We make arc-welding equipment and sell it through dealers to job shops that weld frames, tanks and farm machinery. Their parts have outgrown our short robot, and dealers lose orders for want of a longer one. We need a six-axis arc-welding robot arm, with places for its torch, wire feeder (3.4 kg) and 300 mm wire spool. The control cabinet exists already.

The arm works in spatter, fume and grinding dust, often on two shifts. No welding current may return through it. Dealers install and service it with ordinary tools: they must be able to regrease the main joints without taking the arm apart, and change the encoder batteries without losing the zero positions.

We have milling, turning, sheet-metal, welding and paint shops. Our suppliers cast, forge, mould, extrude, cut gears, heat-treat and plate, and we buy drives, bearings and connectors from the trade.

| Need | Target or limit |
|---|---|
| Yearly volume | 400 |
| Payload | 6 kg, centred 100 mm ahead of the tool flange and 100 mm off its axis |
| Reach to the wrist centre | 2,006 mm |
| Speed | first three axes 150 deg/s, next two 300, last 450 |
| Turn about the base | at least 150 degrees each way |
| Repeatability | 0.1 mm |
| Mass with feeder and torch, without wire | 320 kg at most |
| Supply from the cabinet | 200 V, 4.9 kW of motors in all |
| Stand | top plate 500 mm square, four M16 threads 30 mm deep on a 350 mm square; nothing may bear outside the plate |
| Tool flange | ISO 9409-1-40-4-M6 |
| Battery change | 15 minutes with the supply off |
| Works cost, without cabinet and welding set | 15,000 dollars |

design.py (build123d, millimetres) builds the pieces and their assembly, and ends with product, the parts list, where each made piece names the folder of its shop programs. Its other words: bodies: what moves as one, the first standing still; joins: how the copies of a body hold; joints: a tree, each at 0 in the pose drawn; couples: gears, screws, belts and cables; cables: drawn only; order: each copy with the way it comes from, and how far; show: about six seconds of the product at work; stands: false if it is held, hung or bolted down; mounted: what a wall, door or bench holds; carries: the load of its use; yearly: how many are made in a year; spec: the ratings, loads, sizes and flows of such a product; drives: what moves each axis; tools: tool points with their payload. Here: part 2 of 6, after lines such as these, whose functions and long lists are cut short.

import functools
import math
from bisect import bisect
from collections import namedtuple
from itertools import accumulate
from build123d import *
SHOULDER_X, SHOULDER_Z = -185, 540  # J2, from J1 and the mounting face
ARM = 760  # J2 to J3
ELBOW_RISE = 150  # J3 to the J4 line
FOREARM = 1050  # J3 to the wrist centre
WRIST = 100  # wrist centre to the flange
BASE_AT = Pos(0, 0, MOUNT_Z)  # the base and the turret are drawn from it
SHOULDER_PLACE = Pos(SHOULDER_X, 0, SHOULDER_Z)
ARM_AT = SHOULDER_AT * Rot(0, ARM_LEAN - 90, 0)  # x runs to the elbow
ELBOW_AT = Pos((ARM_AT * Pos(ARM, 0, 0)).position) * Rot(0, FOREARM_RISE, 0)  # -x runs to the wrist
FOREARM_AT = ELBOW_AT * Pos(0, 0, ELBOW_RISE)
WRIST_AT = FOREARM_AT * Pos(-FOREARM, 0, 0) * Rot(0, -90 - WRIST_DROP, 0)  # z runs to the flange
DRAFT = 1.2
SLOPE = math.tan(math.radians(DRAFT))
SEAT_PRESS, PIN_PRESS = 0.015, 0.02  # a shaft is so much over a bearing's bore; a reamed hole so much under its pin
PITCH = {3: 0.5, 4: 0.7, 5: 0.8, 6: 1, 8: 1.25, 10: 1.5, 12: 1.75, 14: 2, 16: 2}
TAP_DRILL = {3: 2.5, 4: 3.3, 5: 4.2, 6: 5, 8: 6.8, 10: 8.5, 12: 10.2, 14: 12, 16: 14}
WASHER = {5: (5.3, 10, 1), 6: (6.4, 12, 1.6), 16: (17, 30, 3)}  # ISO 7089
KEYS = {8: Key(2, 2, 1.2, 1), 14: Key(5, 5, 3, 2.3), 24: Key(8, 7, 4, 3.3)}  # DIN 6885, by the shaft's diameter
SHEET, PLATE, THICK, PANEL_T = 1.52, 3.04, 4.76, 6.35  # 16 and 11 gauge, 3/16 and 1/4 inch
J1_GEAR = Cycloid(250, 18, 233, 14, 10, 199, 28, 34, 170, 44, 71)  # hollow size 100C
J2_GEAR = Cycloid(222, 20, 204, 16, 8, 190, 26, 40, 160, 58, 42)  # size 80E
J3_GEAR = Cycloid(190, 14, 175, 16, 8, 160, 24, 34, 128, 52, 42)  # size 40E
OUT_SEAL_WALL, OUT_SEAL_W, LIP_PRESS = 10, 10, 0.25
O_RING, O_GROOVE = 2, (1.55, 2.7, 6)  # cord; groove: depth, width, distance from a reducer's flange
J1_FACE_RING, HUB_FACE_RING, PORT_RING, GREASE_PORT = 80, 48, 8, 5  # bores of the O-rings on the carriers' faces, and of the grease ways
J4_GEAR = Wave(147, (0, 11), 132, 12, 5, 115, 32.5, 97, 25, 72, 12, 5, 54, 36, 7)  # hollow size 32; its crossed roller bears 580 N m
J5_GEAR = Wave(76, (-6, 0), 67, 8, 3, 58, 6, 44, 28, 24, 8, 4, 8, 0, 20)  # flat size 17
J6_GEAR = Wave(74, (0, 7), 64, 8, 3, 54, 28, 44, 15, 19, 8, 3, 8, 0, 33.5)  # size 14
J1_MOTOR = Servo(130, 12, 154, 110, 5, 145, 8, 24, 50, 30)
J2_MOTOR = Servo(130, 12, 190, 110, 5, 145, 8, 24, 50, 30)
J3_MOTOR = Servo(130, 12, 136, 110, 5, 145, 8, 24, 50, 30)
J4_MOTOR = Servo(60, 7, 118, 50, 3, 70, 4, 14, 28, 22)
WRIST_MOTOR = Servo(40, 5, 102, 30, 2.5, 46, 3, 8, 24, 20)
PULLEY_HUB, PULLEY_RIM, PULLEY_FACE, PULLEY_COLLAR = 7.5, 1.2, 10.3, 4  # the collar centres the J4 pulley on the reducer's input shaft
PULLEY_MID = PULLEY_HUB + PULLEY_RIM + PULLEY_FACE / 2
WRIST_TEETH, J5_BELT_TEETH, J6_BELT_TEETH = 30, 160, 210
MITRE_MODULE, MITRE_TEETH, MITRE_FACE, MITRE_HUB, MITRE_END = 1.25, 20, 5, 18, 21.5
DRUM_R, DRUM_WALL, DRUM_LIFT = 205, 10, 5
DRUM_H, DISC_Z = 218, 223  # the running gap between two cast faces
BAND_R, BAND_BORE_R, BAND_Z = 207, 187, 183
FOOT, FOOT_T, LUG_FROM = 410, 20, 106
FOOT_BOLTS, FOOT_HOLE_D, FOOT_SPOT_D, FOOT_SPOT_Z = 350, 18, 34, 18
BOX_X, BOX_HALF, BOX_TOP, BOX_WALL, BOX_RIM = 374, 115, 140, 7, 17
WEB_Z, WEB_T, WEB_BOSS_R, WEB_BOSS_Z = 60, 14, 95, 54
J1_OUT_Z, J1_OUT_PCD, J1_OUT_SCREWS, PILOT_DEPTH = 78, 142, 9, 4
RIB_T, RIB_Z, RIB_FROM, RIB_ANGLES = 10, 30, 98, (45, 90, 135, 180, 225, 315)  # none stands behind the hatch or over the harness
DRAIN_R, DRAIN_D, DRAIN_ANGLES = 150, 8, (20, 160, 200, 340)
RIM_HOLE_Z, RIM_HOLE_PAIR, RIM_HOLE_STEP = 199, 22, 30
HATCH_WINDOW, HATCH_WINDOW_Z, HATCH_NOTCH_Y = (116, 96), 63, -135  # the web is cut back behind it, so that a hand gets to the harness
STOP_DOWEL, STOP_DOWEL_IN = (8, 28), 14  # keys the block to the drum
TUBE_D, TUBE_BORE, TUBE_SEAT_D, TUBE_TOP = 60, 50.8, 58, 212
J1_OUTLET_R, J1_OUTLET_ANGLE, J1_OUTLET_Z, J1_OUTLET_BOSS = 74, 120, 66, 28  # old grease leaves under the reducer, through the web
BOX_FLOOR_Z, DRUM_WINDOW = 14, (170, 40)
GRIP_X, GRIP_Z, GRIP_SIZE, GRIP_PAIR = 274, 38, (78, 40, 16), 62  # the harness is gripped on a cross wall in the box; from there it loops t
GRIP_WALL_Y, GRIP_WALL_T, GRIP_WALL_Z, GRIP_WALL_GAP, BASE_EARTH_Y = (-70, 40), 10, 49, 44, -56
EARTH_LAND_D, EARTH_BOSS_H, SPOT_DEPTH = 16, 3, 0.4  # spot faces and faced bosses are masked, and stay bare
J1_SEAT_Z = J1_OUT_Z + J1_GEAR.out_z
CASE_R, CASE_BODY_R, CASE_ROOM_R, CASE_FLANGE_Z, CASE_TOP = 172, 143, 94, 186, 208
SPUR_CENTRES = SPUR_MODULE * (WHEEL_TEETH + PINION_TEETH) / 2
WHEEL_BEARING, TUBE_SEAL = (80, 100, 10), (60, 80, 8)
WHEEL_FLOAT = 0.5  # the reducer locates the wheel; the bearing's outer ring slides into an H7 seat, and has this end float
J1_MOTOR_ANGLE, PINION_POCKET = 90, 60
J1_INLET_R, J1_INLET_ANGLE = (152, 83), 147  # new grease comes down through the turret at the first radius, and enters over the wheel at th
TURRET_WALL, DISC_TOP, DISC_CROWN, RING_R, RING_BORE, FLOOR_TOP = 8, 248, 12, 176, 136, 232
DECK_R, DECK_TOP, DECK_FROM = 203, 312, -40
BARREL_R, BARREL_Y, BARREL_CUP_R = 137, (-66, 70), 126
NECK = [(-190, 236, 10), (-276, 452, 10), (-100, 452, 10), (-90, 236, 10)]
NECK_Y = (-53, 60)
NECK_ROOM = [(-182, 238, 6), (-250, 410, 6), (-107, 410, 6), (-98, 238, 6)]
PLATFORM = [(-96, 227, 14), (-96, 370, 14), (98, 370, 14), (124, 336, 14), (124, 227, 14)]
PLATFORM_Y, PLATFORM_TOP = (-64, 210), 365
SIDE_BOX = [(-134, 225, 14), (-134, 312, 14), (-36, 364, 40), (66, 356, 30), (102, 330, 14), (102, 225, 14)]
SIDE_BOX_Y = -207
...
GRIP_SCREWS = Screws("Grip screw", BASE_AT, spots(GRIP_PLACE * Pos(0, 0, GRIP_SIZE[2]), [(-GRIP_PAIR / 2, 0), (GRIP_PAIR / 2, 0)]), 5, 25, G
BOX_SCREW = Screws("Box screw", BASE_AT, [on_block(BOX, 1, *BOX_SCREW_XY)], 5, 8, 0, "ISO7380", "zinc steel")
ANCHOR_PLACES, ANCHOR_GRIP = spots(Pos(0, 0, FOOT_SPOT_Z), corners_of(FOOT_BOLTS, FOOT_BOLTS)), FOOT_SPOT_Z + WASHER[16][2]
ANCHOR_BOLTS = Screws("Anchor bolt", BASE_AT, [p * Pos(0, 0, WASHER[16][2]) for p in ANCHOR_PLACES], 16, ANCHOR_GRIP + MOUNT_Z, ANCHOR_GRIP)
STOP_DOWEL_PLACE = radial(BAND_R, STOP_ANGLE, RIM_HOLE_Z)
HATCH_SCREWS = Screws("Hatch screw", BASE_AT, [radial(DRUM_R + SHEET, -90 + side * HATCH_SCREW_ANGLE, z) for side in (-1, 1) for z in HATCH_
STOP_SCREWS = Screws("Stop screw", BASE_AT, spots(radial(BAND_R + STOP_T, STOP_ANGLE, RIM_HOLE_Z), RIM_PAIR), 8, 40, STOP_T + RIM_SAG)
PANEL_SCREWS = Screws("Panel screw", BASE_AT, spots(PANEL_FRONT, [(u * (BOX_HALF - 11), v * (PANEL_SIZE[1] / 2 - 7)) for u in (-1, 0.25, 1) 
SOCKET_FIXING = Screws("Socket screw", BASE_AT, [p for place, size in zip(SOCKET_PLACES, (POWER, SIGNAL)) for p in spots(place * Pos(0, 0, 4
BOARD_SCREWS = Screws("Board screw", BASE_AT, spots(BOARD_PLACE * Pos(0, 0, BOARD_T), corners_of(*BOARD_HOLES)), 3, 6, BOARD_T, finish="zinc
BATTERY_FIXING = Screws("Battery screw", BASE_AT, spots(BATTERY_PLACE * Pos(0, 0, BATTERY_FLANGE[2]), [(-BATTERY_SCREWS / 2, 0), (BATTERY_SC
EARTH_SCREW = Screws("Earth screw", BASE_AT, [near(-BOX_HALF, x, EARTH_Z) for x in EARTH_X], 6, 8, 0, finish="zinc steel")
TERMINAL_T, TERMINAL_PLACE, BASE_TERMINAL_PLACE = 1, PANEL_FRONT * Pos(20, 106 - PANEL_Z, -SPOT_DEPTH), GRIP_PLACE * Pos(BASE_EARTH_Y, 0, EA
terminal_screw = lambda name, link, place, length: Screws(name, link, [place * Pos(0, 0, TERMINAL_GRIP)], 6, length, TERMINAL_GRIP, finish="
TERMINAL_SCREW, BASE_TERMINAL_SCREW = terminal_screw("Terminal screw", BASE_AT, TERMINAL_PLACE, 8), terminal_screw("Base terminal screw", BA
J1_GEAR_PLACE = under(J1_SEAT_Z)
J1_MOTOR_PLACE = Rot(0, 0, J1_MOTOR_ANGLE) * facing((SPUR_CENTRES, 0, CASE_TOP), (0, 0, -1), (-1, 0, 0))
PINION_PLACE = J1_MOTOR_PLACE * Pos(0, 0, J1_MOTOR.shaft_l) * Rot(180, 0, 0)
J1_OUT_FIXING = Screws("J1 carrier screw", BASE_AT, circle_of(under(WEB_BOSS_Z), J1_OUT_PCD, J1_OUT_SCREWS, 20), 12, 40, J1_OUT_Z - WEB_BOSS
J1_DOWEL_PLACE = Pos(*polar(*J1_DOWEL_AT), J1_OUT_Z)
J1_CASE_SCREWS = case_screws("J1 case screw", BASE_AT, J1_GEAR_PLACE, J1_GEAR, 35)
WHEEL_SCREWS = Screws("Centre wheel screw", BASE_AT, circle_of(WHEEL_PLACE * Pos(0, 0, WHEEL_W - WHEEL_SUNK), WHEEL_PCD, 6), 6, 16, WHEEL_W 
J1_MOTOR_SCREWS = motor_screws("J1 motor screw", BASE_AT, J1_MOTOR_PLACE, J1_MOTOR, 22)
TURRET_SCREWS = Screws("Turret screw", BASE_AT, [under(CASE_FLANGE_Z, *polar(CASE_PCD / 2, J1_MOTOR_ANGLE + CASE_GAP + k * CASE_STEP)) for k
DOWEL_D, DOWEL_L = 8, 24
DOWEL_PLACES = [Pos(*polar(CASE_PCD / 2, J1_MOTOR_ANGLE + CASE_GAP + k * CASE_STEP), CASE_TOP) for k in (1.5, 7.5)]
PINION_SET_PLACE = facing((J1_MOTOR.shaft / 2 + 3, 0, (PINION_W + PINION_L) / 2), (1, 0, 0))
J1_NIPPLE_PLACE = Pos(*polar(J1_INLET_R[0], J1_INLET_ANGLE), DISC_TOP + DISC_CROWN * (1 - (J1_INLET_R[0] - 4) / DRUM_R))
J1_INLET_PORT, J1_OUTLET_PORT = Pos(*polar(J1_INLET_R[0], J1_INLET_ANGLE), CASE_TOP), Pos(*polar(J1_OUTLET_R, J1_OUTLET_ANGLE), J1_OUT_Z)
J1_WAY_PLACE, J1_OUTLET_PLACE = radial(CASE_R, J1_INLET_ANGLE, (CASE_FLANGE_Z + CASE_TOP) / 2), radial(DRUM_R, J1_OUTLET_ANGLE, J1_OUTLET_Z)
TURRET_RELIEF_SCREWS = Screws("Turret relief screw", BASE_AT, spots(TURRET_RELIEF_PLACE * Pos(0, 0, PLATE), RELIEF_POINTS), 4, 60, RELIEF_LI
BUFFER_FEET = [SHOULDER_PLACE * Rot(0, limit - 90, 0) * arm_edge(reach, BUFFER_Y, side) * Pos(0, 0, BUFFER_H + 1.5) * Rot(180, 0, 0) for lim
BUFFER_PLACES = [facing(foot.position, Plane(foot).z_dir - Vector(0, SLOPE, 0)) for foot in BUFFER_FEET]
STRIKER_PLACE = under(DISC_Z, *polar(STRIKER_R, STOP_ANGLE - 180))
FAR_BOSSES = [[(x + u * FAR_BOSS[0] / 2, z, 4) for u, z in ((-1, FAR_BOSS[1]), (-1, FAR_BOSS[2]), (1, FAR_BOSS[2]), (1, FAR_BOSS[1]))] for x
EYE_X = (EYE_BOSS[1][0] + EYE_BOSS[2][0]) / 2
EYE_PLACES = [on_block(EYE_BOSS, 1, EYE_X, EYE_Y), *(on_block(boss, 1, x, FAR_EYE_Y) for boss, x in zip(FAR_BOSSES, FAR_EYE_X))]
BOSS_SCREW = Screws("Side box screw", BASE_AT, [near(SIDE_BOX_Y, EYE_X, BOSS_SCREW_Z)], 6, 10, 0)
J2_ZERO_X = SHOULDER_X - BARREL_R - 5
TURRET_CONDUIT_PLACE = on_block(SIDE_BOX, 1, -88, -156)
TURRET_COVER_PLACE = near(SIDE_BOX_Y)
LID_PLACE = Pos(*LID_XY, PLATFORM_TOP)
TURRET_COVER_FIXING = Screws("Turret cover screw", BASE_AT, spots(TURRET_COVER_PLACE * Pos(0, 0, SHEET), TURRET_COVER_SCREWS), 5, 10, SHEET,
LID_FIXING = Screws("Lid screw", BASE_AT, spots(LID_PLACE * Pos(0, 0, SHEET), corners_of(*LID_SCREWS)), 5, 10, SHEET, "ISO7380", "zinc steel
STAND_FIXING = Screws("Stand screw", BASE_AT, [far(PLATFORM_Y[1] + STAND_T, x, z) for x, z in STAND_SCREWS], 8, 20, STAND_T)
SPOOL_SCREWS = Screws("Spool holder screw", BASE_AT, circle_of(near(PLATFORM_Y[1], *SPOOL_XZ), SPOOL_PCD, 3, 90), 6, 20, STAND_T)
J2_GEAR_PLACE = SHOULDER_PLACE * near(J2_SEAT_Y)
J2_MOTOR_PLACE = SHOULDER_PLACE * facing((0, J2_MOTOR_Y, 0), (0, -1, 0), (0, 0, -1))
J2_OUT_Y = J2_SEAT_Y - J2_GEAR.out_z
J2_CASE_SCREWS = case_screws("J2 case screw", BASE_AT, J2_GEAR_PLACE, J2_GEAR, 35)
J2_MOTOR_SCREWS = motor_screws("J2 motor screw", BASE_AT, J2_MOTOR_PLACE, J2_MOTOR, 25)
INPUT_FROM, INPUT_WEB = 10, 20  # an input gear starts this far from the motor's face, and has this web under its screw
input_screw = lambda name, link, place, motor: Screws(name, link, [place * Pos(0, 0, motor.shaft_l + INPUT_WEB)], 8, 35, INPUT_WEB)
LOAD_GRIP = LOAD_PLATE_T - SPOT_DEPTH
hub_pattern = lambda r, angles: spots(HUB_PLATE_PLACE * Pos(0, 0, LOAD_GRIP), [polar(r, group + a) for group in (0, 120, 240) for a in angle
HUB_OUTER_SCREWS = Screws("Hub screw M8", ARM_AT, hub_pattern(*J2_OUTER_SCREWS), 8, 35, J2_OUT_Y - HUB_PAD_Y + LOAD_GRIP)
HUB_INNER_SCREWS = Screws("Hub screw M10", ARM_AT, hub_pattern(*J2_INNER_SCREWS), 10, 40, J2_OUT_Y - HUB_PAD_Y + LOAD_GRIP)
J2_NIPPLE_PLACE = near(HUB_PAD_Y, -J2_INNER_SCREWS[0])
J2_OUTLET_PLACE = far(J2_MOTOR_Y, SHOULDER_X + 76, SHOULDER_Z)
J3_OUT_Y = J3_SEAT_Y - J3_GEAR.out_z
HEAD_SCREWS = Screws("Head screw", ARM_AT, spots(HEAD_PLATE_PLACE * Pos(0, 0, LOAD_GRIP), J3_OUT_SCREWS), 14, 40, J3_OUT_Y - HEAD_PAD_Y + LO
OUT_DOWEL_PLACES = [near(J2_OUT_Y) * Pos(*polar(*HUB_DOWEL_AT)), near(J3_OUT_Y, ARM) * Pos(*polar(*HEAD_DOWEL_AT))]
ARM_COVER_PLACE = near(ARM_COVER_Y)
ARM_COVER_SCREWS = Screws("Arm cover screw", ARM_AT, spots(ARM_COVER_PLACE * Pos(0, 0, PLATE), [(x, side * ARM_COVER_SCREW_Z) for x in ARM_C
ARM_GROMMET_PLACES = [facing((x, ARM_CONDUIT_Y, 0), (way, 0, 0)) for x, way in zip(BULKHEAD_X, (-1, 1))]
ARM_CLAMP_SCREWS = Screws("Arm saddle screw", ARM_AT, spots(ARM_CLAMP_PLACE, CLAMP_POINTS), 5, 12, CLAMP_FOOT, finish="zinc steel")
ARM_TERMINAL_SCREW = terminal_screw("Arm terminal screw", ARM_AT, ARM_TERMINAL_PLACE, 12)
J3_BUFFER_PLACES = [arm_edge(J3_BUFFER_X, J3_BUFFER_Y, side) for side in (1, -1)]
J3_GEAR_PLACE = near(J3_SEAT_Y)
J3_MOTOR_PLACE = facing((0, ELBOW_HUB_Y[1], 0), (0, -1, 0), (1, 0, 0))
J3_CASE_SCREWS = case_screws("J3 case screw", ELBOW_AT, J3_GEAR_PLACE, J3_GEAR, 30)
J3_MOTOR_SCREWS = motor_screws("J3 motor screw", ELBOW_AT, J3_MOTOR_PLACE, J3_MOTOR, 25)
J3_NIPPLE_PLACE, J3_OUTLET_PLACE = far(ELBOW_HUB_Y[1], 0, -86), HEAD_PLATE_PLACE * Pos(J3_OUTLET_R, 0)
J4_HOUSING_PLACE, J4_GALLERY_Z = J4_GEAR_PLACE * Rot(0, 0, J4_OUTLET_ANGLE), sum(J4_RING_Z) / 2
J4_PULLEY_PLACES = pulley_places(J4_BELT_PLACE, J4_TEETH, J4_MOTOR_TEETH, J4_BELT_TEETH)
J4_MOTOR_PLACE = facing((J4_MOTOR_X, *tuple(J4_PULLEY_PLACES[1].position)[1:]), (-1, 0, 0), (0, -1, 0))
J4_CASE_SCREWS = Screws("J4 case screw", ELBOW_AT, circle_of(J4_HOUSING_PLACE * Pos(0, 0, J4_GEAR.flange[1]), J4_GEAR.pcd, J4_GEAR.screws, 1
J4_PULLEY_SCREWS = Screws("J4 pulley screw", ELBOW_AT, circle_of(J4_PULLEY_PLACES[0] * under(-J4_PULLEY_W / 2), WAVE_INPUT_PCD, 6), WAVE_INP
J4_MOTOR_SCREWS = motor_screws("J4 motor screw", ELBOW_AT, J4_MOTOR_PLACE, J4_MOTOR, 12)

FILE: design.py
J4_MOTOR_Z = J4_MOTOR_PLACE.position.Z
J4_BRACKET_SCREWS = Screws("J4 bracket screw", ELBOW_AT, [near(J4_LUG_Y - THICK, J4_LUG_X, J4_MOTOR_Z + side * J4_LUG_PAIR / 2) for side in (-1, 1)], 5, 14, THICK)
ELBOW_COVER_PLACE = near(ELBOW_HEAD_Y[0])
ELBOW_COVER_FIXING = Screws("Elbow cover screw", ELBOW_AT, spots(ELBOW_COVER_PLACE * Pos(0, 0, SHEET), ELBOW_COVER_SCREWS), 5, 10, SHEET, "ISO7380", "grey steel")
SIDE_PLUG_PLACE = ELBOW_COVER_PLACE * Pos(*SIDE_PLUG_XZ, SHEET)
FRONT_PLUG_PLACE = on_block(ELBOW_HEAD, 0, FRONT_PLUG_YZ[1], FRONT_PLUG_YZ[0])
ELBOW_CONDUIT_PLACE = on_block(ELBOW_HEAD, 5, ELBOW_CONDUIT_XY[0], ELBOW_CONDUIT_XY[1])
REAR_COVER_PLACE = on_block(ELBOW_HEAD, 3, 194, REAR_COVER_Y, False) * Pos(0, 0, -ELBOW_SKIM)
REAR_COVER_FIXING = Screws("Rear cover screw", ELBOW_AT, spots(REAR_COVER_PLACE * Pos(0, 0, SHEET), corners_of(*REAR_COVER_SCREWS)), 5, 10, SHEET, "ISO7380", "grey steel")
J4_NIPPLE_PLACE, J4_OUTLET_PLACE = ahead(J4_PORT_X, 0, ELBOW_RISE) * radial(NOSE_R, J4_PORT_ANGLE, 0), J4_HOUSING_PLACE * radial(NOSE_WAIST_R, 0, J4_GALLERY_Z)
INLINE_PLACE = on_block(ELBOW_HEAD, 5, ELBOW_CONDUIT_XY[0], INLINE_Y)
INLINE_AXIS = INLINE_PLACE * far(0, 0, -INLINE_RISE)

# wire feeder
FEEDER_PLATE_PLACE = on_block(ELBOW_HEAD, 2, -40, FEEDER_Y, False) * Pos(0, 0, -ELBOW_SKIM)
FEEDER_DECK = FEEDER_PLATE_PLACE * Pos(0, 0, THICK)
FEEDER_PLACE = FEEDER_DECK * Pos(0, 0, FEEDER_PAD_T)
FEEDER_PLATE_FIXING = Screws("Feeder plate screw", ELBOW_AT, spots(FEEDER_DECK, corners_of(*FEEDER_PLATE_SCREWS)), 6, 14, THICK)
FEEDER_FOOT = 6
FEEDER_BUSH_PLACES = spots(FEEDER_PLACE * Pos(0, 0, FEEDER_FOOT + FEEDER_BUSH[4]), corners_of(*FEEDER_SCREWS))
FEEDER_FIXING = Screws("Feeder screw", ELBOW_AT, [p * Pos(0, 0, WASHER[5][2]) for p in FEEDER_BUSH_PLACES], 5, 30, WASHER[5][2] + FEEDER_BUSH[4] + FEEDER_FOOT + FEEDER_PAD_T + THICK)
SPACER_PLACES = spots(FEEDER_DECK, [(CLAMP_X, -CLAMP_PAIR / 2), (CLAMP_X, CLAMP_PAIR / 2)])
HOSE_BRACKET_PLACE = FEEDER_DECK * Pos(0, 0, CLAMP_GAP)
HOSE_CLAMP_SCREWS = Screws("Hose clamp screw", ELBOW_AT, [p * Pos(0, 0, CLAMP_GAP + THICK) for p in SPACER_PLACES], 6, 55, CLAMP_GAP + 2 * THICK, finish="zinc steel")
HOSE_FITTING_PLACE = HOSE_BRACKET_PLACE * facing((HOSE_BRACKET[1], 0, HOSE_BRACKET[2] - 18), (1, 0, 0))

# forearm
J4_OUT_X = J4_SEAT_X - J4_GEAR.out_z
SPINDLE_PLACE, SPINDLE_L = ahead(J4_OUT_X), J4_OUT_X - ROOT_X
SPINDLE_SCREWS = Screws("Spindle screw", FOREARM_AT, circle_of(SPINDLE_PLACE * Pos(0, 0, SPINDLE_WEB), J4_GEAR.out_pcd, J4_GEAR.out_screws), J4_GEAR.out_m, 16, SPINDLE_WEB)
TUBE_PLACE = ahead(ROOT_X)
ROOT_SCREWS = Screws("Root screw", FOREARM_AT, circle_of(TUBE_PLACE * Pos(0, 0, ROOT_T), SPINDLE_PCD, 8, 22.5), 6, 25, ROOT_T)
round_forearm = lambda x, r: [facing((x, *polar(r, a)), (0, *polar(1, a))) for a in BRACKET_HOLE_ANGLES]
SEAM_PLACE = ahead(SEAM_X)
SEAM_SCREWS = Screws("Seam screw", FOREARM_AT, circle_of(SEAM_PLACE * Pos(0, 0, SEAM_FLANGE), SEAM_PCD, 4, 45), 8, 30, SEAM_FLANGE)
SEAM_DOWEL_PLACE = SEAM_PLACE * Pos(0, SEAM_PCD / 2)
NOSE_PLUGS = Screws("Nose plug", FOREARM_AT, circle_of(ahead(NOSE_PLUG_X), SEAM_PCD, 4, 45), 10, NOSE_BOSS[1], 0, "ISO4026")
FORK_RELIEF_PLACE, FORK_RELIEF_WALL = SEAM_PLACE * Pos(0, 0, -SEAM_SOCKET), SEAM_WALL - SEAM_SOCKET
SUPPORT_PLACE = Pos(SUPPORT_X + SUPPORT_PAD[0] / 2 - THICK, 0, SUPPORT_Z)
SUPPORT_EYE = SUPPORT_PLACE * facing((2 * THICK, 0, SUPPORT_RISE), (1, 0, 0))
SUPPORT_SCREWS = Screws("Support screw", FOREARM_AT, [Pos(SUPPORT_X, side * SUPPORT_PAIR / 2, SUPPORT_Z + THICK) for side in (-1, 1)], 6, 14, THICK, finish="zinc steel")
J5_GEAR_PLACE = far(J5_SEAT_Y, -FOREARM)
J5_CASE_SCREWS = Screws("J5 case screw", FOREARM_AT, circle_of(near(J5_SEAT_Y + J5_GEAR.flange[0], -FOREARM), J5_GEAR.pcd, J5_GEAR.screws, 22.5), 3, 12, -J5_GEAR.flange[0])
J5_BELT_PLACE, J6_BELT_PLACE = near(-PULLEY_Y - PULLEY_MID, -FOREARM), far(PULLEY_Y + PULLEY_MID, -FOREARM)
J5_PULLEY_PLACES = pulley_places(J5_BELT_PLACE, WRIST_TEETH, WRIST_TEETH, J5_BELT_TEETH)
J6_PULLEY_PLACES = pulley_places(J6_BELT_PLACE, WRIST_TEETH, WRIST_TEETH, J6_BELT_TEETH)
J5_MOTOR_PLACE, J6_MOTOR_PLACE = near(-POCKET_Y, J5_PULLEY_PLACES[1].position.X), far(POCKET_Y, J6_PULLEY_PLACES[1].position.X)
J5_MOTOR_SCREWS = motor_screws("J5 motor screw", FOREARM_AT, J5_MOTOR_PLACE, WRIST_MOTOR, 8)
J6_MOTOR_SCREWS = motor_screws("J6 motor screw", FOREARM_AT, J6_MOTOR_PLACE, WRIST_MOTOR, 8)
J5_PLATE_SCREWS, J6_PLATE_SCREWS = (Screws(f"{axis} plate screw", FOREARM_AT, spots(place * Pos(0, 0, PLATE), corners_of(*MOTOR_PLATE_SCREWS)), 4, 10, PLATE) for axis, place in (("J5", J5_MOTOR_PLACE), ("J6", J6_MOTOR_PLACE)))
FORK_COVER_POINTS = [(-FOREARM - FORK_COVER_SCREW_R, 0), (CHEEK_FROM + FORK_COVER_SCREW_R, 0), *((x, side * FORK_COVER_SCREW_R) for x in FORK_COVER_SCREW_X for side in (-1, 1))]
GASKET_PLACES = [near(-CHEEK_Y[1]), far(CHEEK_Y[1])]
FORK_COVER_PLACES = [place * Pos(0, 0, GASKET_FITTED) for place in GASKET_PLACES]
LEFT_COVER_SCREWS, RIGHT_COVER_SCREWS = (Screws(f"{side} cover screw", FOREARM_AT, spots(place * Pos(0, 0, FORK_COVER_LUG), FORK_COVER_POINTS), 4, 14, FORK_COVER_LUG + GASKET_FITTED, finish="grey steel") for side, place in zip(("Left", "Right"), FORK_COVER_PLACES))

# wrist
J5_OUT_Y = J5_SEAT_Y + J5_GEAR.out_z
J5_OUT_SCREWS = Screws("J5 output screw", WRIST_AT, circle_of(far(WRIST_WALL_Y), J5_GEAR.out_pcd, J5_GEAR.out_screws), 4, 14, WRIST_WALL_Y - J5_OUT_Y)
TRUNNION_PLACE = far(0)
TRUNNION_SCREWS = Screws("Trunnion screw", WRIST_AT, circle_of(far(TRUNNION_TO), TRUNNION_PCD, 4, 45), 3, 35, TRUNNION_TO - TRUNNION_Y)
CROSS_BEARING_PLACES = [far(TRUNNION_FROM), far(TRUNNION_TO - CROSS_BEARING[2])]
J6_GEAR_PLACE = Pos(0, 0, J6_SEAT_Z)
J6_CASE_SCREWS = Screws("J6 case screw", WRIST_AT, circle_of(J6_GEAR_PLACE * Pos(0, 0, J6_GEAR.flange[1]), J6_GEAR.pcd, J6_GEAR.screws, 22.5), 3, 14, J6_GEAR.flange[1])
CROSS_SHAFT_PLACE = WRIST_AT.inverse() * keyed(WRIST_AT * TRUNNION_PLACE, FOREARM_AT * J6_PULLEY_PLACES[0])
CROSS_TURN = (TRUNNION_PLACE.inverse() * CROSS_SHAFT_PLACE).orientation.Z % (360 / MITRE_TEETH)
MITRE_PLACES = [Rot(0, 0, 90 + 180 / MITRE_TEETH - CROSS_TURN), CROSS_SHAFT_PLACE * Rot(0, 0, -90)]
CROSS_KEY = KEYS[CROSS_BEARING[0]]
CROSS_KEY_PLACES = [facing((CROSS_BEARING[0] / 2 - CROSS_KEY.in_shaft, 0, z), (1, 0, 0), (0, 0, 1)) for z in CROSS_KEY_AT]
CROSS_SEAL_PLACE = near(TRUNNION_FROM + CROSS_BEARING[2] + CROSS_SEAL[2] + 1)
WRIST_PLUG_PLACE = facing((0, 0, -WRIST_R), (0, 0, -1))
FLANGE_PLACE = Pos(0, 0, J6_SEAT_Z + J6_GEAR.out_z)
FLANGE_T = WRIST - J6_SEAT_Z - J6_GEAR.out_z
FLANGE_SCREWS = Screws("Flange screw", WRIST_AT, circle_of(Pos(0, 0, WRIST - FLANGE_RECESS_DEPTH), J6_GEAR.out_pcd, J6_GEAR.out_screws), 3, 10, FLANGE_T - FLANGE_RECESS_DEPTH)
BRACKET_FOOT = BRACKET[-1][1]
TOOL_SUNK, TOOL_BUSH = 7, (6.2, 8, 13, 14, 2)  # insulating bush: bore, outside, length, head, its height

TOOL_SCREWS = Screws("Tool screw", WRIST_AT, circle_of(Pos(0, 0, BRACKET_FOOT - TOOL_SUNK), FLANGE_PCD, 4, 45), 6, 40, BRACKET_FOOT - TOOL_SUNK - WRIST)
TOOL_BUSH_PLACES = [p * Pos(0, 0, -WASHER[6][2]) for p in TOOL_SCREWS.places]
TOOL_DOWEL_PLACE = Pos(FLANGE_PCD / 2, 0, WRIST)
SENSOR_FIXING = Screws("Sensor screw", WRIST_AT, spots(facing((BRACKET[4][0], 0, SENSOR_Z[1] - 24), (-1, 0, 0)), corners_of(*SENSOR_SCREWS)), 5, 25, BRACKET[3][0] - BRACKET[4][0])
TORCH_PLACE = Pos(TORCH_X, 0, 0)
SENSOR_DOWEL_PLACES = [facing((BRACKET[3][0], 0, SENSOR_Z[1] - 24 + side * SENSOR_DOWEL_PAIR / 2), (1, 0, 0)) for side in (-1, 1)]
NECK_END = Pos(-NECK_BEND_R, 0, NECK_FROM + NECK_STRAIGHT) * Rot(0, -NECK_ANGLE, 0) * Pos(NECK_BEND_R, 0, 0)
TIP_REACH = (TORCH_X + NECK_END.position.X) / math.sin(math.radians(NECK_ANGLE))  # the wire's tip lies on J6
NOZZLE_PLACE = NECK_END * Pos(0, 0, TIP_REACH - 15 - NOZZLE_L)


# seals, bearings and set screws
out_seal = lambda gear: (gear.out_d, gear.out_d + 2 * OUT_SEAL_WALL, OUT_SEAL_W)
out_seal_place = lambda place, gear: place * under(gear.nose)
input_seal_place = lambda place: place * Pos(0, 0, INPUT_FROM + 2)
TUBE_SEAL_PLACE = under(CASE_TOP - 0.5)
J4_SEAL_PLACE = facing((NOSE_X + 1, 0, ELBOW_RISE), (1, 0, 0))
J5_BEARING_PLACE = far(J5_BEARING_Y, -FOREARM)
SET_SCREW_L = 4
pulley_set_place = lambda bore: facing((bore / 2 + SET_SCREW_L, 0, PULLEY_HUB / 2 - PULLEY_MID), (1, 0, 0))
MITRE_SET_PLACE = facing((CROSS_BEARING[0] / 2 + SET_SCREW_L, 0, MITRE_END - 3.5), (1, 0, 0))
set_screw = lambda name, link, place, m, length=SET_SCREW_L: Screws(f"{name} set screw", link, [place], m, length, 0, "ISO4026")
PINION_SET_SCREW = set_screw("Pinion", BASE_AT, PINION_PLACE * PINION_SET_PLACE * Pos(0, 0, 6), 6, 6)
J4_MOTOR_SET_SCREW = set_screw("J4 motor", ELBOW_AT, J4_PULLEY_PLACES[1] * pulley_set_place(J4_MOTOR.shaft), 4)
J5_INPUT_SET_SCREW, J5_MOTOR_SET_SCREW, CROSS_SET_SCREW, J6_MOTOR_SET_SCREW = (set_screw(name, FOREARM_AT, place * pulley_set_place(WRIST_MOTOR.shaft), 4) for name, place in zip(("J5 input", "J5 motor", "Cross shaft", "J6 motor"), J5_PULLEY_PLACES + J6_PULLEY_PLACES))
J6_MITRE_SET_SCREW, CROSS_MITRE_SET_SCREW = (set_screw(name, WRIST_AT, place * MITRE_SET_PLACE, 3) for name, place in zip(("J6 mitre", "Cross mitre"), MITRE_PLACES))
grease_plug = lambda name, link, place, m=6: Screws(f"{name} grease plug", link, [place], m, m, 0, "ISO4026")
J1_PLUG, J1_WAY_PLUG, J2_PLUG = grease_plug("J1", BASE_AT, J1_OUTLET_PLACE, 16), grease_plug("Gear case", BASE_AT, J1_WAY_PLACE, 10), grease_plug("J2", BASE_AT, J2_OUTLET_PLACE)
J3_PLUG, J4_PLUG, WRIST_PLUG = grease_plug("J3", ARM_AT, J3_OUTLET_PLACE), grease_plug("J4", ELBOW_AT, J4_OUTLET_PLACE), grease_plug("Wrist", WRIST_AT, WRIST_PLUG_PLACE)
grease_way = lambda place, depth, m=6: Drilled(place, TAP_DRILL[m], depth, m, m + 3 * PITCH[m])
grease_port = lambda place, depth: Drilled(place, GREASE_PORT, depth, sink=PORT_RING + 2 * O_RING, sink_depth=O_GROOVE[0])  # with the recess of its O-ring
ring_recess = lambda bore, floor: (bore + 2 * O_RING, floor + O_GROOVE[0])  # a step of a seat; the grease presses the ring outward, against its wall
pressed_dowel = lambda place: Drilled(place, OUT_DOWEL[0] - PIN_PRESS, OUT_DOWEL[1] - OUT_DOWEL_IN + 4, reamed=True)  # a carrier's dowel stands in it
MOTOR_RING = J1_MOTOR.pilot - 2 * O_RING


# ================================================================ base
def drum(z0, z1):
    return turned([(0, z0), (DRUM_R, z0), (DRUM_R, BAND_Z - 3), (BAND_R, BAND_Z), (BAND_R, z1), (0, z1)])


def foot_bar(side):
    """It ends in two of the foot's corner lugs."""
    inner, outer, top = side * LUG_FROM, side * FOOT / 2 * (1 + SLOPE), FOOT_T + FOOT / 2 * SLOPE
    return block(outline([(inner, -30, 9), (inner, top, 9), (outer, top, 9), (outer, -30, 9)]), -FOOT / 2, FOOT / 2, 4)


def connector_box():
    return block(outline(BOX), -BOX_HALF, BOX_HALF, 5)


def base_skin():
    with BuildPart() as base:
        add(drum(DRUM_LIFT, DRUM_H))
        for side in (-1, 1):
            add(foot_bar(side).split(Plane.XY, Keep.TOP))
        add(connector_box().split(Plane.YZ.offset(BOX_X), Keep.BOTTOM))
    return base.solid()


def grip_wall():
    """The cross wall in the box, seen from the panel, with a notch for the harness."""
    (y0, y1), gap, sill = GRIP_WALL_Y, GRIP_WALL_GAP / 2, BOX_FLOOR_Z + 2
    return outline([(y0, DRUM_LIFT), (y1, DRUM_LIFT), (y1, GRIP_WALL_Z, 5), (gap, GRIP_WALL_Z, 5), (gap, sill, 16), (-gap, sill, 16), (-gap, GRIP_WALL_Z, 5), (y0, GRIP_WALL_Z, 5)])


@functools.cache
def base_room():
    """The hollow: a ribbed web carries the J1 reducer, and the harness runs under it into the connector box."""
    inner = DRUM_R - DRUM_WALL
    with BuildPart() as room:
        add(turned([(0, -1), (inner, -1), (inner, WEB_Z, 6), (WEB_BOSS_R + 8, WEB_Z, 6), (WEB_BOSS_R, WEB_BOSS_Z), (0, WEB_BOSS_Z)]))
        for angle in RIB_ANGLES:
            add(prism(oblong(inner - RIB_FROM + 10, RIB_T, 4, (inner + RIB_FROM + 10) / 2), Rot(0, 0, angle) * Pos(0, 0, RIB_Z), WEB_Z), mode=Mode.SUBTRACT)
        add(turned([(0, J1_OUT_Z + PILOT_DEPTH), (WEB_BOSS_R, J1_OUT_Z + PILOT_DEPTH), (WEB_BOSS_R + 8, WEB_Z + WEB_T, 6), (inner, WEB_Z + WEB_T, 6), (inner, BAND_Z - 12, 6), (BAND_BORE_R, BAND_Z, 6), (BAND_BORE_R, DRUM_H + 1), (0, DRUM_H + 1)]))
        add(ring(0, J1_OUTLET_BOSS, WEB_BOSS_R - DRUM_R - 4, 0, J1_OUTLET_PLACE), mode=Mode.SUBTRACT)
        height = BOX_TOP - DRUM_LIFT
        with BuildPart(mode=Mode.PRIVATE) as box:
            add(prism(oblong(2 * (BOX_HALF - BOX_WALL), 2 * (PANEL_Z - BOX_FLOOR_Z), 8), PANEL_PLACE * Pos(0, 0, -14), 164 - BOX_X))
            add(ring(0, 2 * DRUM_R, 0, DRUM_H), mode=Mode.SUBTRACT)
            add(prism(grip_wall(), facing((GRIP_X, 0, 0), (1, 0, 0)), -GRIP_WALL_T), mode=Mode.SUBTRACT)
            add(ring(0, EARTH_LAND_D, -EARTH_BOSS_H - 1, 0, BASE_TERMINAL_PLACE), mode=Mode.SUBTRACT)
        add(box.part)
        add(prism(oblong(2 * (BOX_HALF - BOX_RIM), height - 2 * BOX_RIM - 2, 5), PANEL_PLACE * Pos(0, 0, 1), -20))
        add(prism(oblong(*DRUM_WINDOW, 8), facing((DRUM_R + 20, 0, BOX_FLOOR_Z + DRUM_WINDOW[1] / 2), (1, 0, 0)), -56))
        add(prism(oblong(*HATCH_WINDOW, 12), near(-DRUM_R - 1, 0, HATCH_WINDOW_Z), -DRUM_WALL - 16))
        add(prism(oblong(HATCH_WINDOW[0], DRUM_R, 24, 0, HATCH_NOTCH_Y - DRUM_R / 2), Pos(0, 0, WEB_Z - 8), WEB_T + 16))
    return room.solid()


BASE_SEATS = [Seat(Pos(0, 0, J1_OUT_Z + PILOT_DEPTH), [(J1_GEAR.out_d, PILOT_DEPTH), ring_recess(J1_FACE_RING, PILOT_DEPTH), (TUBE_SEAT_D, J1_OUT_Z + PILOT_DEPTH - WEB_BOSS_Z + 1)])]
BASE_DRAINS = [Drilled(Pos(*polar(DRAIN_R, angle), WEB_Z + WEB_T), DRAIN_D, WEB_T + 1) for angle in DRAIN_ANGLES]
ANCHOR_HOLES = [Drilled(place, FOOT_HOLE_D, FOOT_SPOT_Z + 1) for place in ANCHOR_PLACES]
BASE_PORT = grease_port(J1_OUTLET_PORT, J1_OUT_Z - J1_OUTLET_Z)
BASE_DOWEL_HOLE = pressed_dowel(J1_DOWEL_PLACE)
BASE_HOLES = [
    *right_through(HATCH_SCREWS.threads(), DRUM_WALL),
    *right_through(GRIP_SCREWS.threads(), GRIP_WALL_T),
    *right_through(BASE_TERMINAL_SCREW.threads(), GRIP_WALL_T + EARTH_BOSS_H),
    *right_through(BOX_SCREW.threads() + tapped([BREATHER_PLACE], 12, 8), BOX_WALL + 2),
    *EARTH_SCREW.threads(),
    *tapped([p for angle in RIM_ANGLES for p in spots(radial(BAND_R - RIM_SAG, angle, RIM_HOLE_Z), RIM_PAIR)], 8, BAND_R - BAND_BORE_R + 3),
    Drilled(STOP_DOWEL_PLACE, STOP_DOWEL[0] - PIN_PRESS, BAND_R - BAND_BORE_R + 1, reamed=True),
    grease_way(J1_OUTLET_PLACE, DRUM_R - J1_OUTLET_R + 12, J1_PLUG.m),
    zero_hole(radial(BAND_R, J1_ZERO_ANGLE, J1_ZERO_Z[0])),
]


def make_base():
    with BuildPart() as base:
        add(base_skin())
        add(base_room(), mode=Mode.SUBTRACT)
        with Locations(*spots(Pos(0, 0, FOOT_SPOT_Z + 5), corners_of(FOOT_BOLTS, FOOT_BOLTS))):
            Cylinder(FOOT_SPOT_D / 2, 10, mode=Mode.SUBTRACT)
        machine(BASE_SEATS, [*BASE_DRAINS, *ANCHOR_HOLES, *J1_OUT_FIXING.through(), *PANEL_SCREWS.threads(), BASE_PORT, BASE_DOWEL_HOLE, *BASE_HOLES])
    return base.part


# ================================================================ J1 gear case
CASE_BOSS_Z = CASE_FLANGE_Z - WHEEL_BEARING[2]
CASE_SEATS = [
    Seat(J1_GEAR_PLACE, [(J1_GEAR.pilot, J1_GEAR.back + 2)]),
    Seat(under(CASE_BOSS_Z), [(WHEEL_BEARING[1], WHEEL_BEARING[2] + WHEEL_FLOAT), (WHEEL_BEARING[1] - 8, WHEEL_BEARING[2] + 3)]),
    Seat(Pos(0, 0, CASE_TOP), [(TUBE_SEAL[1], TUBE_SEAL[2] + 0.5), (TUBE_D + 6, 20)]),
    Seat(J1_MOTOR_PLACE * Rot(180, 0, 0), [ring_recess(MOTOR_RING, J1_MOTOR.pilot_h), (PINION_POCKET, J1_MOTOR.shaft_l + 4)]),
]
CASE_HOLES = [
    *J1_CASE_SCREWS.threads(),
    *TURRET_SCREWS.through(),
    *J1_MOTOR_SCREWS.threads(),
    *TURRET_RELIEF_SCREWS.threads(),
    *(Drilled(p, DOWEL_D - PIN_PRESS, CASE_TOP - CASE_FLANGE_Z + 1, reamed=True) for p in DOWEL_PLACES),
    grease_way(J1_WAY_PLACE, CASE_R - J1_INLET_R[1] + 3, J1_WAY_PLUG.m),
    Drilled(under(CASE_FLANGE_Z, *polar(J1_INLET_R[1], J1_INLET_ANGLE)), GREASE_PORT, (CASE_TOP - CASE_FLANGE_Z) / 2),
]
CASE_PORT = grease_port(J1_INLET_PORT, (CASE_TOP - CASE_FLANGE_Z) / 2)
CASE_OUTSIDE = [(J1_GEAR.od / 2 + 3, J1_SEAT_Z), (J1_GEAR.od / 2 + 4, J1_SEAT_Z + 20, 6), (CASE_BODY_R - 1, J1_SEAT_Z + 28, 6), (CASE_BODY_R, CASE_FLANGE_Z)]
CASE_INSIDE = [(WHEEL_BEARING[1] / 2 + 10, CASE_BOSS_Z), (WHEEL_BEARING[1] / 2 + 12, CASE_FLANGE_Z, 4), (CASE_ROOM_R - 2, CASE_FLANGE_Z, 6), (CASE_ROOM_R + 1, J1_SEAT_Z)]


def make_gear_case():
    with BuildPart() as case:
        with BuildSketch(Plane.XZ):
            add(outline([*CASE_OUTSIDE, (CASE_R, CASE_FLANGE_Z), (CASE_R, CASE_TOP - 1), (CASE_R - 1, CASE_TOP), (0, CASE_TOP), (0, CASE_BOSS_Z), *CASE_INSIDE]))
        revolve()
        machine(CASE_SEATS, [*CASE_HOLES, CASE_PORT])
    return case.part


# ================================================================ turret
def buffer_seat(place, back):
    """The block behind a buffer, as its outline at the parting."""
    corners = [(place * Pos(u, 0, w)).position for u in (-36, 36) for w in (-back, -BUFFER_Y * SLOPE)[:: 1 if u < 0 else -1]]
    return outline([(p.X, p.Z, 9) for p in corners])


def deck(wall):
    with BuildPart() as part:
        add(turned([(0, FLOOR_TOP), (DECK_R - wall, FLOOR_TOP), (DECK_R - wall, DECK_TOP - wall, 14 - wall), (0, DECK_TOP - wall + 12)]))
        add(block(oblong(400, 300, 20, DECK_FROM + wall + 200, DECK_TOP), -DRUM_R, DRUM_R, 0), mode=Mode.INTERSECT)
    return part.solid()


@functools.cache
def turret_skin():
    with BuildPart() as turret:
        add(turned([(0, CASE_TOP), (RING_R, CASE_TOP), (RING_R, DISC_Z), (DRUM_R, DISC_Z), (DRUM_R, DISC_TOP, 8), (0, DISC_TOP + DISC_CROWN)]))
        add(deck(0))
        add(block(outline(NECK), *NECK_Y, 8))
        add(block(disc(BARREL_R, SHOULDER_X, SHOULDER_Z), *BARREL_Y, 5))
        add(block(outline(PLATFORM), *PLATFORM_Y, 7))
        add(block(outline(SIDE_BOX), SIDE_BOX_Y, 0, 5))
        add(block(outline(STEP), STEP_Y, 0, 5))
        add(block(outline(TAIL), *TAIL_Y, 5))
        add(block(outline(EYE_BOSS), EYE_BOSS_Y, 0, 7.5))
        for boss in FAR_BOSSES:
            add(block(outline(boss), 0, FAR_BOSS_Y, 0))
        for place, back in zip(BUFFER_FEET, (28, 30)):
            add(block(buffer_seat(place, back), BUFFER_SEAT_Y, 0, 4))
        add(block(oblong(*J2_ZERO_PAD, 5, J2_ZERO_X + J2_ZERO_PAD[0] / 2, SHOULDER_Z), BARREL_Y[0] + 3, 0, 2))
    return turret.solid()

def lid_window():
    wide, narrow, y0, y1 = LID_WINDOW / 2, PLUG_WINDOW[0] / 2, SPUR_CENTRES - LID_WINDOW / 2, SPUR_CENTRES + LID_WINDOW / 2
    half = [(narrow, PLUG_WINDOW[1], 12), (narrow, y0, 4), (wide, y0, 8), (wide, y1, 12)]
    return outline(half + [(-x, y, r) for x, y, r in half[::-1]])


@functools.cache
def turret_room():
    """The hollow: it holds the J1 motor and the harness, and leads up the neck to the J2 motor."""
    wall = TURRET_WALL
    with BuildPart() as room:
        add(ring(0, 2 * RING_BORE, CASE_TOP - 1, DISC_TOP - 6))
        add(deck(wall))
        add(block(inset(outline(PLATFORM), wall + 4), PLATFORM_Y[0] + wall, PLATFORM_Y[1] - wall - 4, 0))
        for place in EYE_PLACES[1:]:
            add(prism(oblong(FAR_BOSS[0] - 4, 80, 8, 0, 22), place, FAR_BOSS[1] - FAR_BOSS[2] + 4), mode=Mode.SUBTRACT)
        add(block(inset(outline(SIDE_BOX), wall), SIDE_BOX_Y + wall + 2, 0, 0))
        add(prism(oblong(*EYE_POCKET, EYE_X, EYE_POCKET_Z), near(EYE_BOSS_Y + wall + 2), EYE_BOSS_Y - SIDE_BOX_Y - 1))
        add(block(outline(NECK_ROOM), NECK_Y[0] + wall, NECK_Y[1] - wall, 0))
        add(prism(oblong(60, 70, 10, -90, 290), near(NECK_Y[1] - wall - 4), 88))
        add(prism(oblong(J1_MOTOR.frame + 12, J1_MOTOR.frame + 12, 14, -2), J1_MOTOR_PLACE * Pos(0, 0, 1), -92))
        add(prism(lid_window(), Pos(0, 0, PLATFORM_TOP + 8), -30))
        add(prism(outline(TURRET_WINDOW), TURRET_COVER_PLACE * Pos(0, 0, 1), -wall - 6))
        add(ring(0, GROMMET_D, -wall - 4, 1, TURRET_CONDUIT_PLACE))
        add(prism(oblong(50, 50, 10, SHOULDER_X, SHOULDER_Z - BARREL_CUP_R), near(NECK_Y[1] - wall - 2), 20))
        cup = J2_SEAT_Y + 14
        add(turned([(0, J2_MOTOR_Y), (109, J2_MOTOR_Y, 3), (111, cup, 5), (BARREL_CUP_R - 2, cup, 5), (BARREL_CUP_R, BARREL_Y[1] + 1), (0, BARREL_Y[1] + 1)], SHOULDER_PLACE * far(0)))
    return room.solid()


def grease_room(gear, seat_y, to_y, r):
    """The cored room behind a reducer."""
    return turned([(0, seat_y + gear.back), (r, seat_y + gear.back, 6), (r, to_y, 6), (0, to_y)], far(0))


J2_GREASE_ROOM = (J2_GEAR, J2_SEAT_Y, 4, 88)
input_seat = lambda place, motor, depth: Seat(place * Rot(180, 0, 0), [(motor.pilot, motor.pilot_h + 1), (INPUT_SEAL[1], INPUT_FROM + INPUT_SEAL[2] + 2), (INPUT_WAY, depth)])
reducer_seat = lambda place, gear, sunk: Seat(place * Pos(0, 0, sunk), [(gear.od + 2, sunk), (gear.pilot, sunk + gear.back + 2)])
TURRET_SEATS = [reducer_seat(J2_GEAR_PLACE, J2_GEAR, J2_SEAT_Y - BARREL_Y[0]), input_seat(J2_MOTOR_PLACE, J2_MOTOR, J2_MOTOR_Y - 2), Seat(STRIKER_PLACE, [STRIKER_POCKET])]
TURRET_HOLES = [
    *(h if k == 0 else right_through([h], FLOOR_TOP - CASE_TOP + 7)[0] for k, h in enumerate(TURRET_SCREWS.threads())),  # the first ends in the solid disc
    *(Drilled(p * Rot(180, 0, 0), DOWEL_D, DOWEL_L / 2 + 3, reamed=True) for p in DOWEL_PLACES),
    *J2_CASE_SCREWS.threads(),
    *J2_MOTOR_SCREWS.threads(),
    *right_through(TURRET_COVER_FIXING.threads() + LID_FIXING.threads() + STAND_FIXING.threads(), TURRET_WALL + 4),
    *(Drilled(p, TAP_DRILL[10], 31, 10, 28.5) for p in BUFFER_PLACES),
    *tapped(EYE_PLACES, EYE_M, EYE_THREAD + 3.5),
    *tapped(spots(SHOULDER_PLACE * near(BARREL_Y[0]), [polar(BARREL_HOLE_R, angle) for angle in BARREL_HOLE_ANGLES]), 6, 9),
    *right_through(BOSS_SCREW.threads() + tapped([near(NECK_Y[0], *NECK_HOLE_XZ)], 6, 8), TURRET_WALL + 2),
    Drilled(STRIKER_PLACE * Pos(0, 0, -STRIKER_POCKET[1]), STRIKER_D, STRIKER_ROOT + 6, reamed=True),
    zero_hole(radial(DRUM_R, J1_ZERO_ANGLE, J1_ZERO_Z[1])),
    zero_hole(ahead(J2_ZERO_X - J2_ZERO_Y[0] * SLOPE, J2_ZERO_Y[0], SHOULDER_Z)),
    grease_way(J1_NIPPLE_PLACE, J1_NIPPLE_PLACE.position.Z - CASE_TOP + 1),
    grease_way(J2_OUTLET_PLACE, J2_MOTOR_Y),
]
LID_LAND = (LID_SIZE[0] + 6, LID_SIZE[1] + 6, 12)


def make_turret():
    with BuildPart() as turret:
        add(turret_skin())
        add(turret_room(), mode=Mode.SUBTRACT)
        add(SHOULDER_PLACE * grease_room(*J2_GREASE_ROOM), mode=Mode.SUBTRACT)
        add(prism(oblong(*LID_LAND), LID_PLACE, 10), mode=Mode.SUBTRACT)
        machine(TURRET_SEATS, TURRET_HOLES)
    return turret.part


# ================================================================ lower arm
@functools.cache
def arm_side(wall=0):
    with BuildSketch() as side:
        sine = (HUB_R - HEAD_R) / ARM
        touch = [(x + (r - wall) * sine, (r - wall) * math.sqrt(1 - sine**2)) for x, r in ((0, HUB_R), (ARM, HEAD_R))]
        with BuildLine():
            Line(*touch)
            ThreePointArc(touch[1], (ARM + HEAD_R - wall, 0), (touch[1][0], -touch[1][1]))
            Line(*[(x, -z) for x, z in touch])
            ThreePointArc(touch[0], (wall - HUB_R, 0), (touch[0][0], -touch[0][1]))
        make_face()
    return side.face()


def arm_flank(way):
    """The half of the arm above or below its parting."""
    with BuildPart() as half:
        plan = extrude(outline(ARM_PLAN), amount=HUB_R + 10, taper=DRAFT, mode=Mode.PRIVATE)
        add(plan if way > 0 else plan.mirror(Plane.XY))
        add(prism(arm_side(), near(0), 260), mode=Mode.INTERSECT)
        fillet([e for e in half.edges() if abs((e @ 0.5).Z) > 1 and arm_side().outer_wire().distance_to(((e @ 0.5).X, (e @ 0.5).Z, 0)) < 0.01 and abs((e % 0.5).Y) < 0.9], ARM_EDGE)
    return half.solid()


@functools.cache
def arm_skin():
    with BuildPart() as arm:
        add(arm_flank(1))
        add(arm_flank(-1))
        for x, (r, y0, y1) in ((0, HUB_SKIRT), (ARM, HEAD_SKIRT)):  # skirts over the reducers' flanges
            add(turned([(0, -y0), (r, -y0), (r, -y1, 4), (r - 22, 4 - y1), (0, 4 - y1)], near(0, x)))
    return arm.solid()


ARM_PADS = [(0, HUB_PAD_Y, J2_GEAR), (ARM, HEAD_PAD_Y, J3_GEAR)]


def dish(x, r, to):
    """The outline of the open recess round a ring of screws."""
    way = math.copysign(1, to - x)
    with BuildSketch() as sketch:
        add(disc(r, x))
        add(outline([(x, -min(r, DISH_HALF) + 0.5), (to, -DISH_HALF, 14), (to, DISH_HALF, 14), (x, min(r, DISH_HALF) - 0.5)]))
    return sketch.face()


@functools.cache
def arm_room():
    """Two open recesses, and between them the ribbed room for the harness."""
    x0, x1 = BULKHEAD_X[0] + BULKHEAD_T, BULKHEAD_X[1] - BULKHEAD_T
    with BuildPart() as room:
        extrude(inset(outline(ARM_PLAN), ARM_WALL + 2), amount=HUB_R, both=True)
        add(prism(arm_side(ARM_WALL), near(0), -ARM_COVER_Y - ARM_LIP), mode=Mode.INTERSECT)
        add(prism(oblong(x1 - x0, 300, 0, (x0 + x1) / 2), near(0), 260), mode=Mode.INTERSECT)
        for x in ARM_RIB_X:
            add(prism(oblong(BULKHEAD_T, 300, 0, x), near(0), -ARM_RIB_Y), mode=Mode.SUBTRACT)
        for hole in ARM_CLAMP_SCREWS.threads() + ARM_TERMINAL_SCREW.threads():
            add(ring(0, 16, -50, 0, hole.place), mode=Mode.SUBTRACT)
        for x in ARM_WINDOW_X:
            add(prism(oblong(*ARM_WINDOW, x), near(ARM_COVER_Y + ARM_LIP + 1), 30))
        for (x, pad_y, gear), r, to, floor in zip(ARM_PADS, (HUB_DISH_R, HEAD_DISH_R), BULKHEAD_X, (HUB_FLOOR_Y, HEAD_FLOOR_Y)):
            add(prism(dish(x, r, to), near(floor), floor - ARM_COVER_Y + 19) - ring(0, gear.out_d, 0, -pad_y, near(0, x)))
        for place in ARM_GROMMET_PLACES:
            add(ring(0, GROMMET_D, -BULKHEAD_T - 1, 1, place))
            add(ring(0, GROMMET_D + 6, -BULKHEAD_T - 2 * GROMMET_LIP, -BULKHEAD_T, place))  # room for the guide's inner lip
    return room.solid()


def arm_cup(gear, seat_y, skirt, heads):
    """The cored cup that a reducer's case turns in."""
    nose, mouth, wall, wide = seat_y - gear.nose - CUP_GAP, skirt[1] + 1, gear.pilot / 2 + CUP_GAP, gear.od / 2 + CUP_GAP
    over_heads, out = seat_y - gear.flange - gear.m - CUP_GAP, seat_y - gear.out_z + PILOT_DEPTH
    rim = [(wide, mouth), (wide, over_heads, 3), (wall, over_heads)] if heads else [(wall, mouth)]
    return turned([(0, mouth), *rim, (wall, nose, CUP_GAP), (gear.out_d / 2 + 8, nose), (gear.out_d / 2 + 6, out), (0, out)], far(0))


ARM_CUPS = [(0, (J2_GEAR, J2_SEAT_Y, HUB_SKIRT, True)), (ARM, (J3_GEAR, J3_SEAT_Y, HEAD_SKIRT, False))]
ARM_SEATS = [Seat(far(y + PILOT_DEPTH, x), [(gear.out_d, PILOT_DEPTH), ring_recess(HUB_FACE_RING, PILOT_DEPTH)]) for x, y, gear in ((0, J2_OUT_Y, J2_GEAR), (ARM, J3_OUT_Y, J3_GEAR))]
J2_PORT_PLACE, J3_PORT_PLACE = far(J2_OUT_Y, J2_NIPPLE_PLACE.position.X), far(J3_OUT_Y, J3_OUTLET_PLACE.position.X)
PORT_RECESSES = [Drilled(place, *ring_recess(PORT_RING, 0)) for place in (J2_PORT_PLACE, J3_PORT_PLACE)]
ARM_DRAINS = [Drilled(far(HUB_SKIRT[1], x, z), DRAIN_D, HUB_SKIRT[1] - ARM_RIB_Y) for x in ARM_DRAIN_X for z in (-ARM_DRAIN_Z, ARM_DRAIN_Z)]
ARM_HOLES = [
    *(h._replace(place=h.place * Pos(0, 0, -LOAD_GRIP), depth=h.depth - LOAD_GRIP) for screws in (HUB_OUTER_SCREWS, HUB_INNER_SCREWS, HEAD_SCREWS) for h in screws.through()),
    *right_through(ARM_COVER_SCREWS.threads(), ARM_LIP),
    *ARM_CLAMP_SCREWS.threads(),
    *ARM_TERMINAL_SCREW.threads(),
    *tapped(J3_BUFFER_PLACES, 8, 15),
    *(pressed_dowel(place * Rot(180, 0, 0)) for place in OUT_DOWEL_PLACES),
    grease_way(J2_NIPPLE_PLACE, J2_OUT_Y - HUB_PAD_Y + 1),
    grease_way(J3_OUTLET_PLACE, J3_OUT_Y - HEAD_PAD_Y + 1),
    zero_hole(near(J2_ZERO_Y[1]) * radial(HUB_SKIRT[0], 90, 0)),
    zero_hole(near(J3_ZERO_Y[1], ARM) * radial(HEAD_SKIRT[0], J3_ZERO_ANGLE - 90, 0)),
]


def make_lower_arm():
    with BuildPart() as arm:
        add(arm_skin())
        add(arm_room(), mode=Mode.SUBTRACT)
        for x, cup in ARM_CUPS:
            add(Pos(x, 0, 0) * arm_cup(*cup), mode=Mode.SUBTRACT)
        split(bisect_by=Plane(ARM_COVER_PLACE), keep=Keep.BOTTOM)
        machine(ARM_SEATS, [*ARM_DRAINS, *ARM_HOLES, *PORT_RECESSES])
    return arm.part


# ================================================================ elbow
@functools.cache
def elbow_skin():
    with BuildSketch() as web:
        Circle(ELBOW_HUB_R)
        add(outline(ELBOW_WEB))
        fillet([v for v in web.vertices() if abs(math.hypot(v.X, v.Y) - ELBOW_HUB_R) < 0.01 and abs(v.Y) > 0.01], 30)
    with BuildPart() as elbow:
        add(block(web.face(), *ELBOW_HUB_Y, 6))
        add(block(outline(ELBOW_HEAD), *ELBOW_HEAD_Y, 7))
        add(block(outline(FOLD_PAD), FOLD_PAD_Y, 0, 0))
        add(block(Rot(0, 0, J3_ZERO_ANGLE) * oblong(*J3_ZERO_PAD, 5, J3_ZERO_R - J3_ZERO_PAD[0] / 2), ELBOW_HUB_Y[0] + 4, 0, 2))
        add(turned([(0, -NOSE_X), (NOSE_R, -NOSE_X, 4), (NOSE_R, 176, 20), (NOSE_WAIST_R, 160, 20), (NOSE_WAIST_R, 128, 20), (40, 100), (0, 100)], ahead(0, 0, ELBOW_RISE)))
    return elbow.solid()


@functools.cache
def elbow_room():
    """The hollow of the head: J4 motor, belt and harness."""
    wall, (root, _, end) = ELBOW_WALL, J4_LUG_SPAN
    with BuildPart() as room:
        add(block(inset(outline(ELBOW_HEAD), wall), ELBOW_HEAD_Y[0] + wall + 2, ELBOW_HEAD_Y[1] - wall, 0))
        for pocket in WEB_POCKETS:
            add(prism(outline(pocket), near(ELBOW_HUB_Y[1] - wall - 1), ELBOW_HUB_Y[1] - ELBOW_HUB_Y[0] - 2 * wall - 2))
        for place in (FEEDER_PLATE_PLACE, REAR_COVER_PLACE):
            split(bisect_by=Plane(place).offset(-wall - 2), keep=Keep.BOTTOM)
        add(ring(0, J4_SEAL[1] + 2 * wall + 2, -J4_WALL_X, -NOSE_X, ahead(0, 0, ELBOW_RISE)), mode=Mode.SUBTRACT)
        add(prism(oblong(end - root, J4_LUG_PAIR + 20, 4, (root + end) / 2, J4_MOTOR_Z), near(J4_LUG_Y - J4_LUG_STEP), -20), mode=Mode.SUBTRACT)
        add(prism(outline(ELBOW_WINDOW), ELBOW_COVER_PLACE * Pos(0, 0, 1), -wall - 6))
        add(prism(oblong(*REAR_WINDOW, 12), REAR_COVER_PLACE * Pos(0, 0, ELBOW_SKIM + 1), -wall - 10))
        add(ring(0, GROMMET_D, -wall - 4, 3, ELBOW_CONDUIT_PLACE))
        add(ring(0, PLUG_HOLE, -wall - 2, 1, FRONT_PLUG_PLACE))
    return room.solid()


J3_GREASE_ROOM = (J3_GEAR, J3_SEAT_Y + 6, 16, 107)
J3_LEAD_PLACE = on_block(ELBOW_HEAD, 4, 54, 62)
ELBOW_SEATS = [
    reducer_seat(J3_GEAR_PLACE, J3_GEAR, J3_SEAT_Y - ELBOW_HUB_Y[0])._replace(steps=[(J3_GEAR.od + 2, J3_SEAT_Y - ELBOW_HUB_Y[0]), (J3_GEAR.pilot, J3_SEAT_Y - ELBOW_HUB_Y[0] + J3_GEAR.back + 8)]),
    input_seat(J3_MOTOR_PLACE, J3_MOTOR, ELBOW_HUB_Y[1] - 14),
    Seat(ahead(NOSE_X, 0, ELBOW_RISE), [(J4_SEAL[1], J4_SEAL[2] + 1), (J4_GEAR.od + 0.6, J4_SEAT_X - NOSE_X), (J4_GEAR.body, J4_SEAT_X + J4_GEAR.back - NOSE_X + 1.5)]),
]
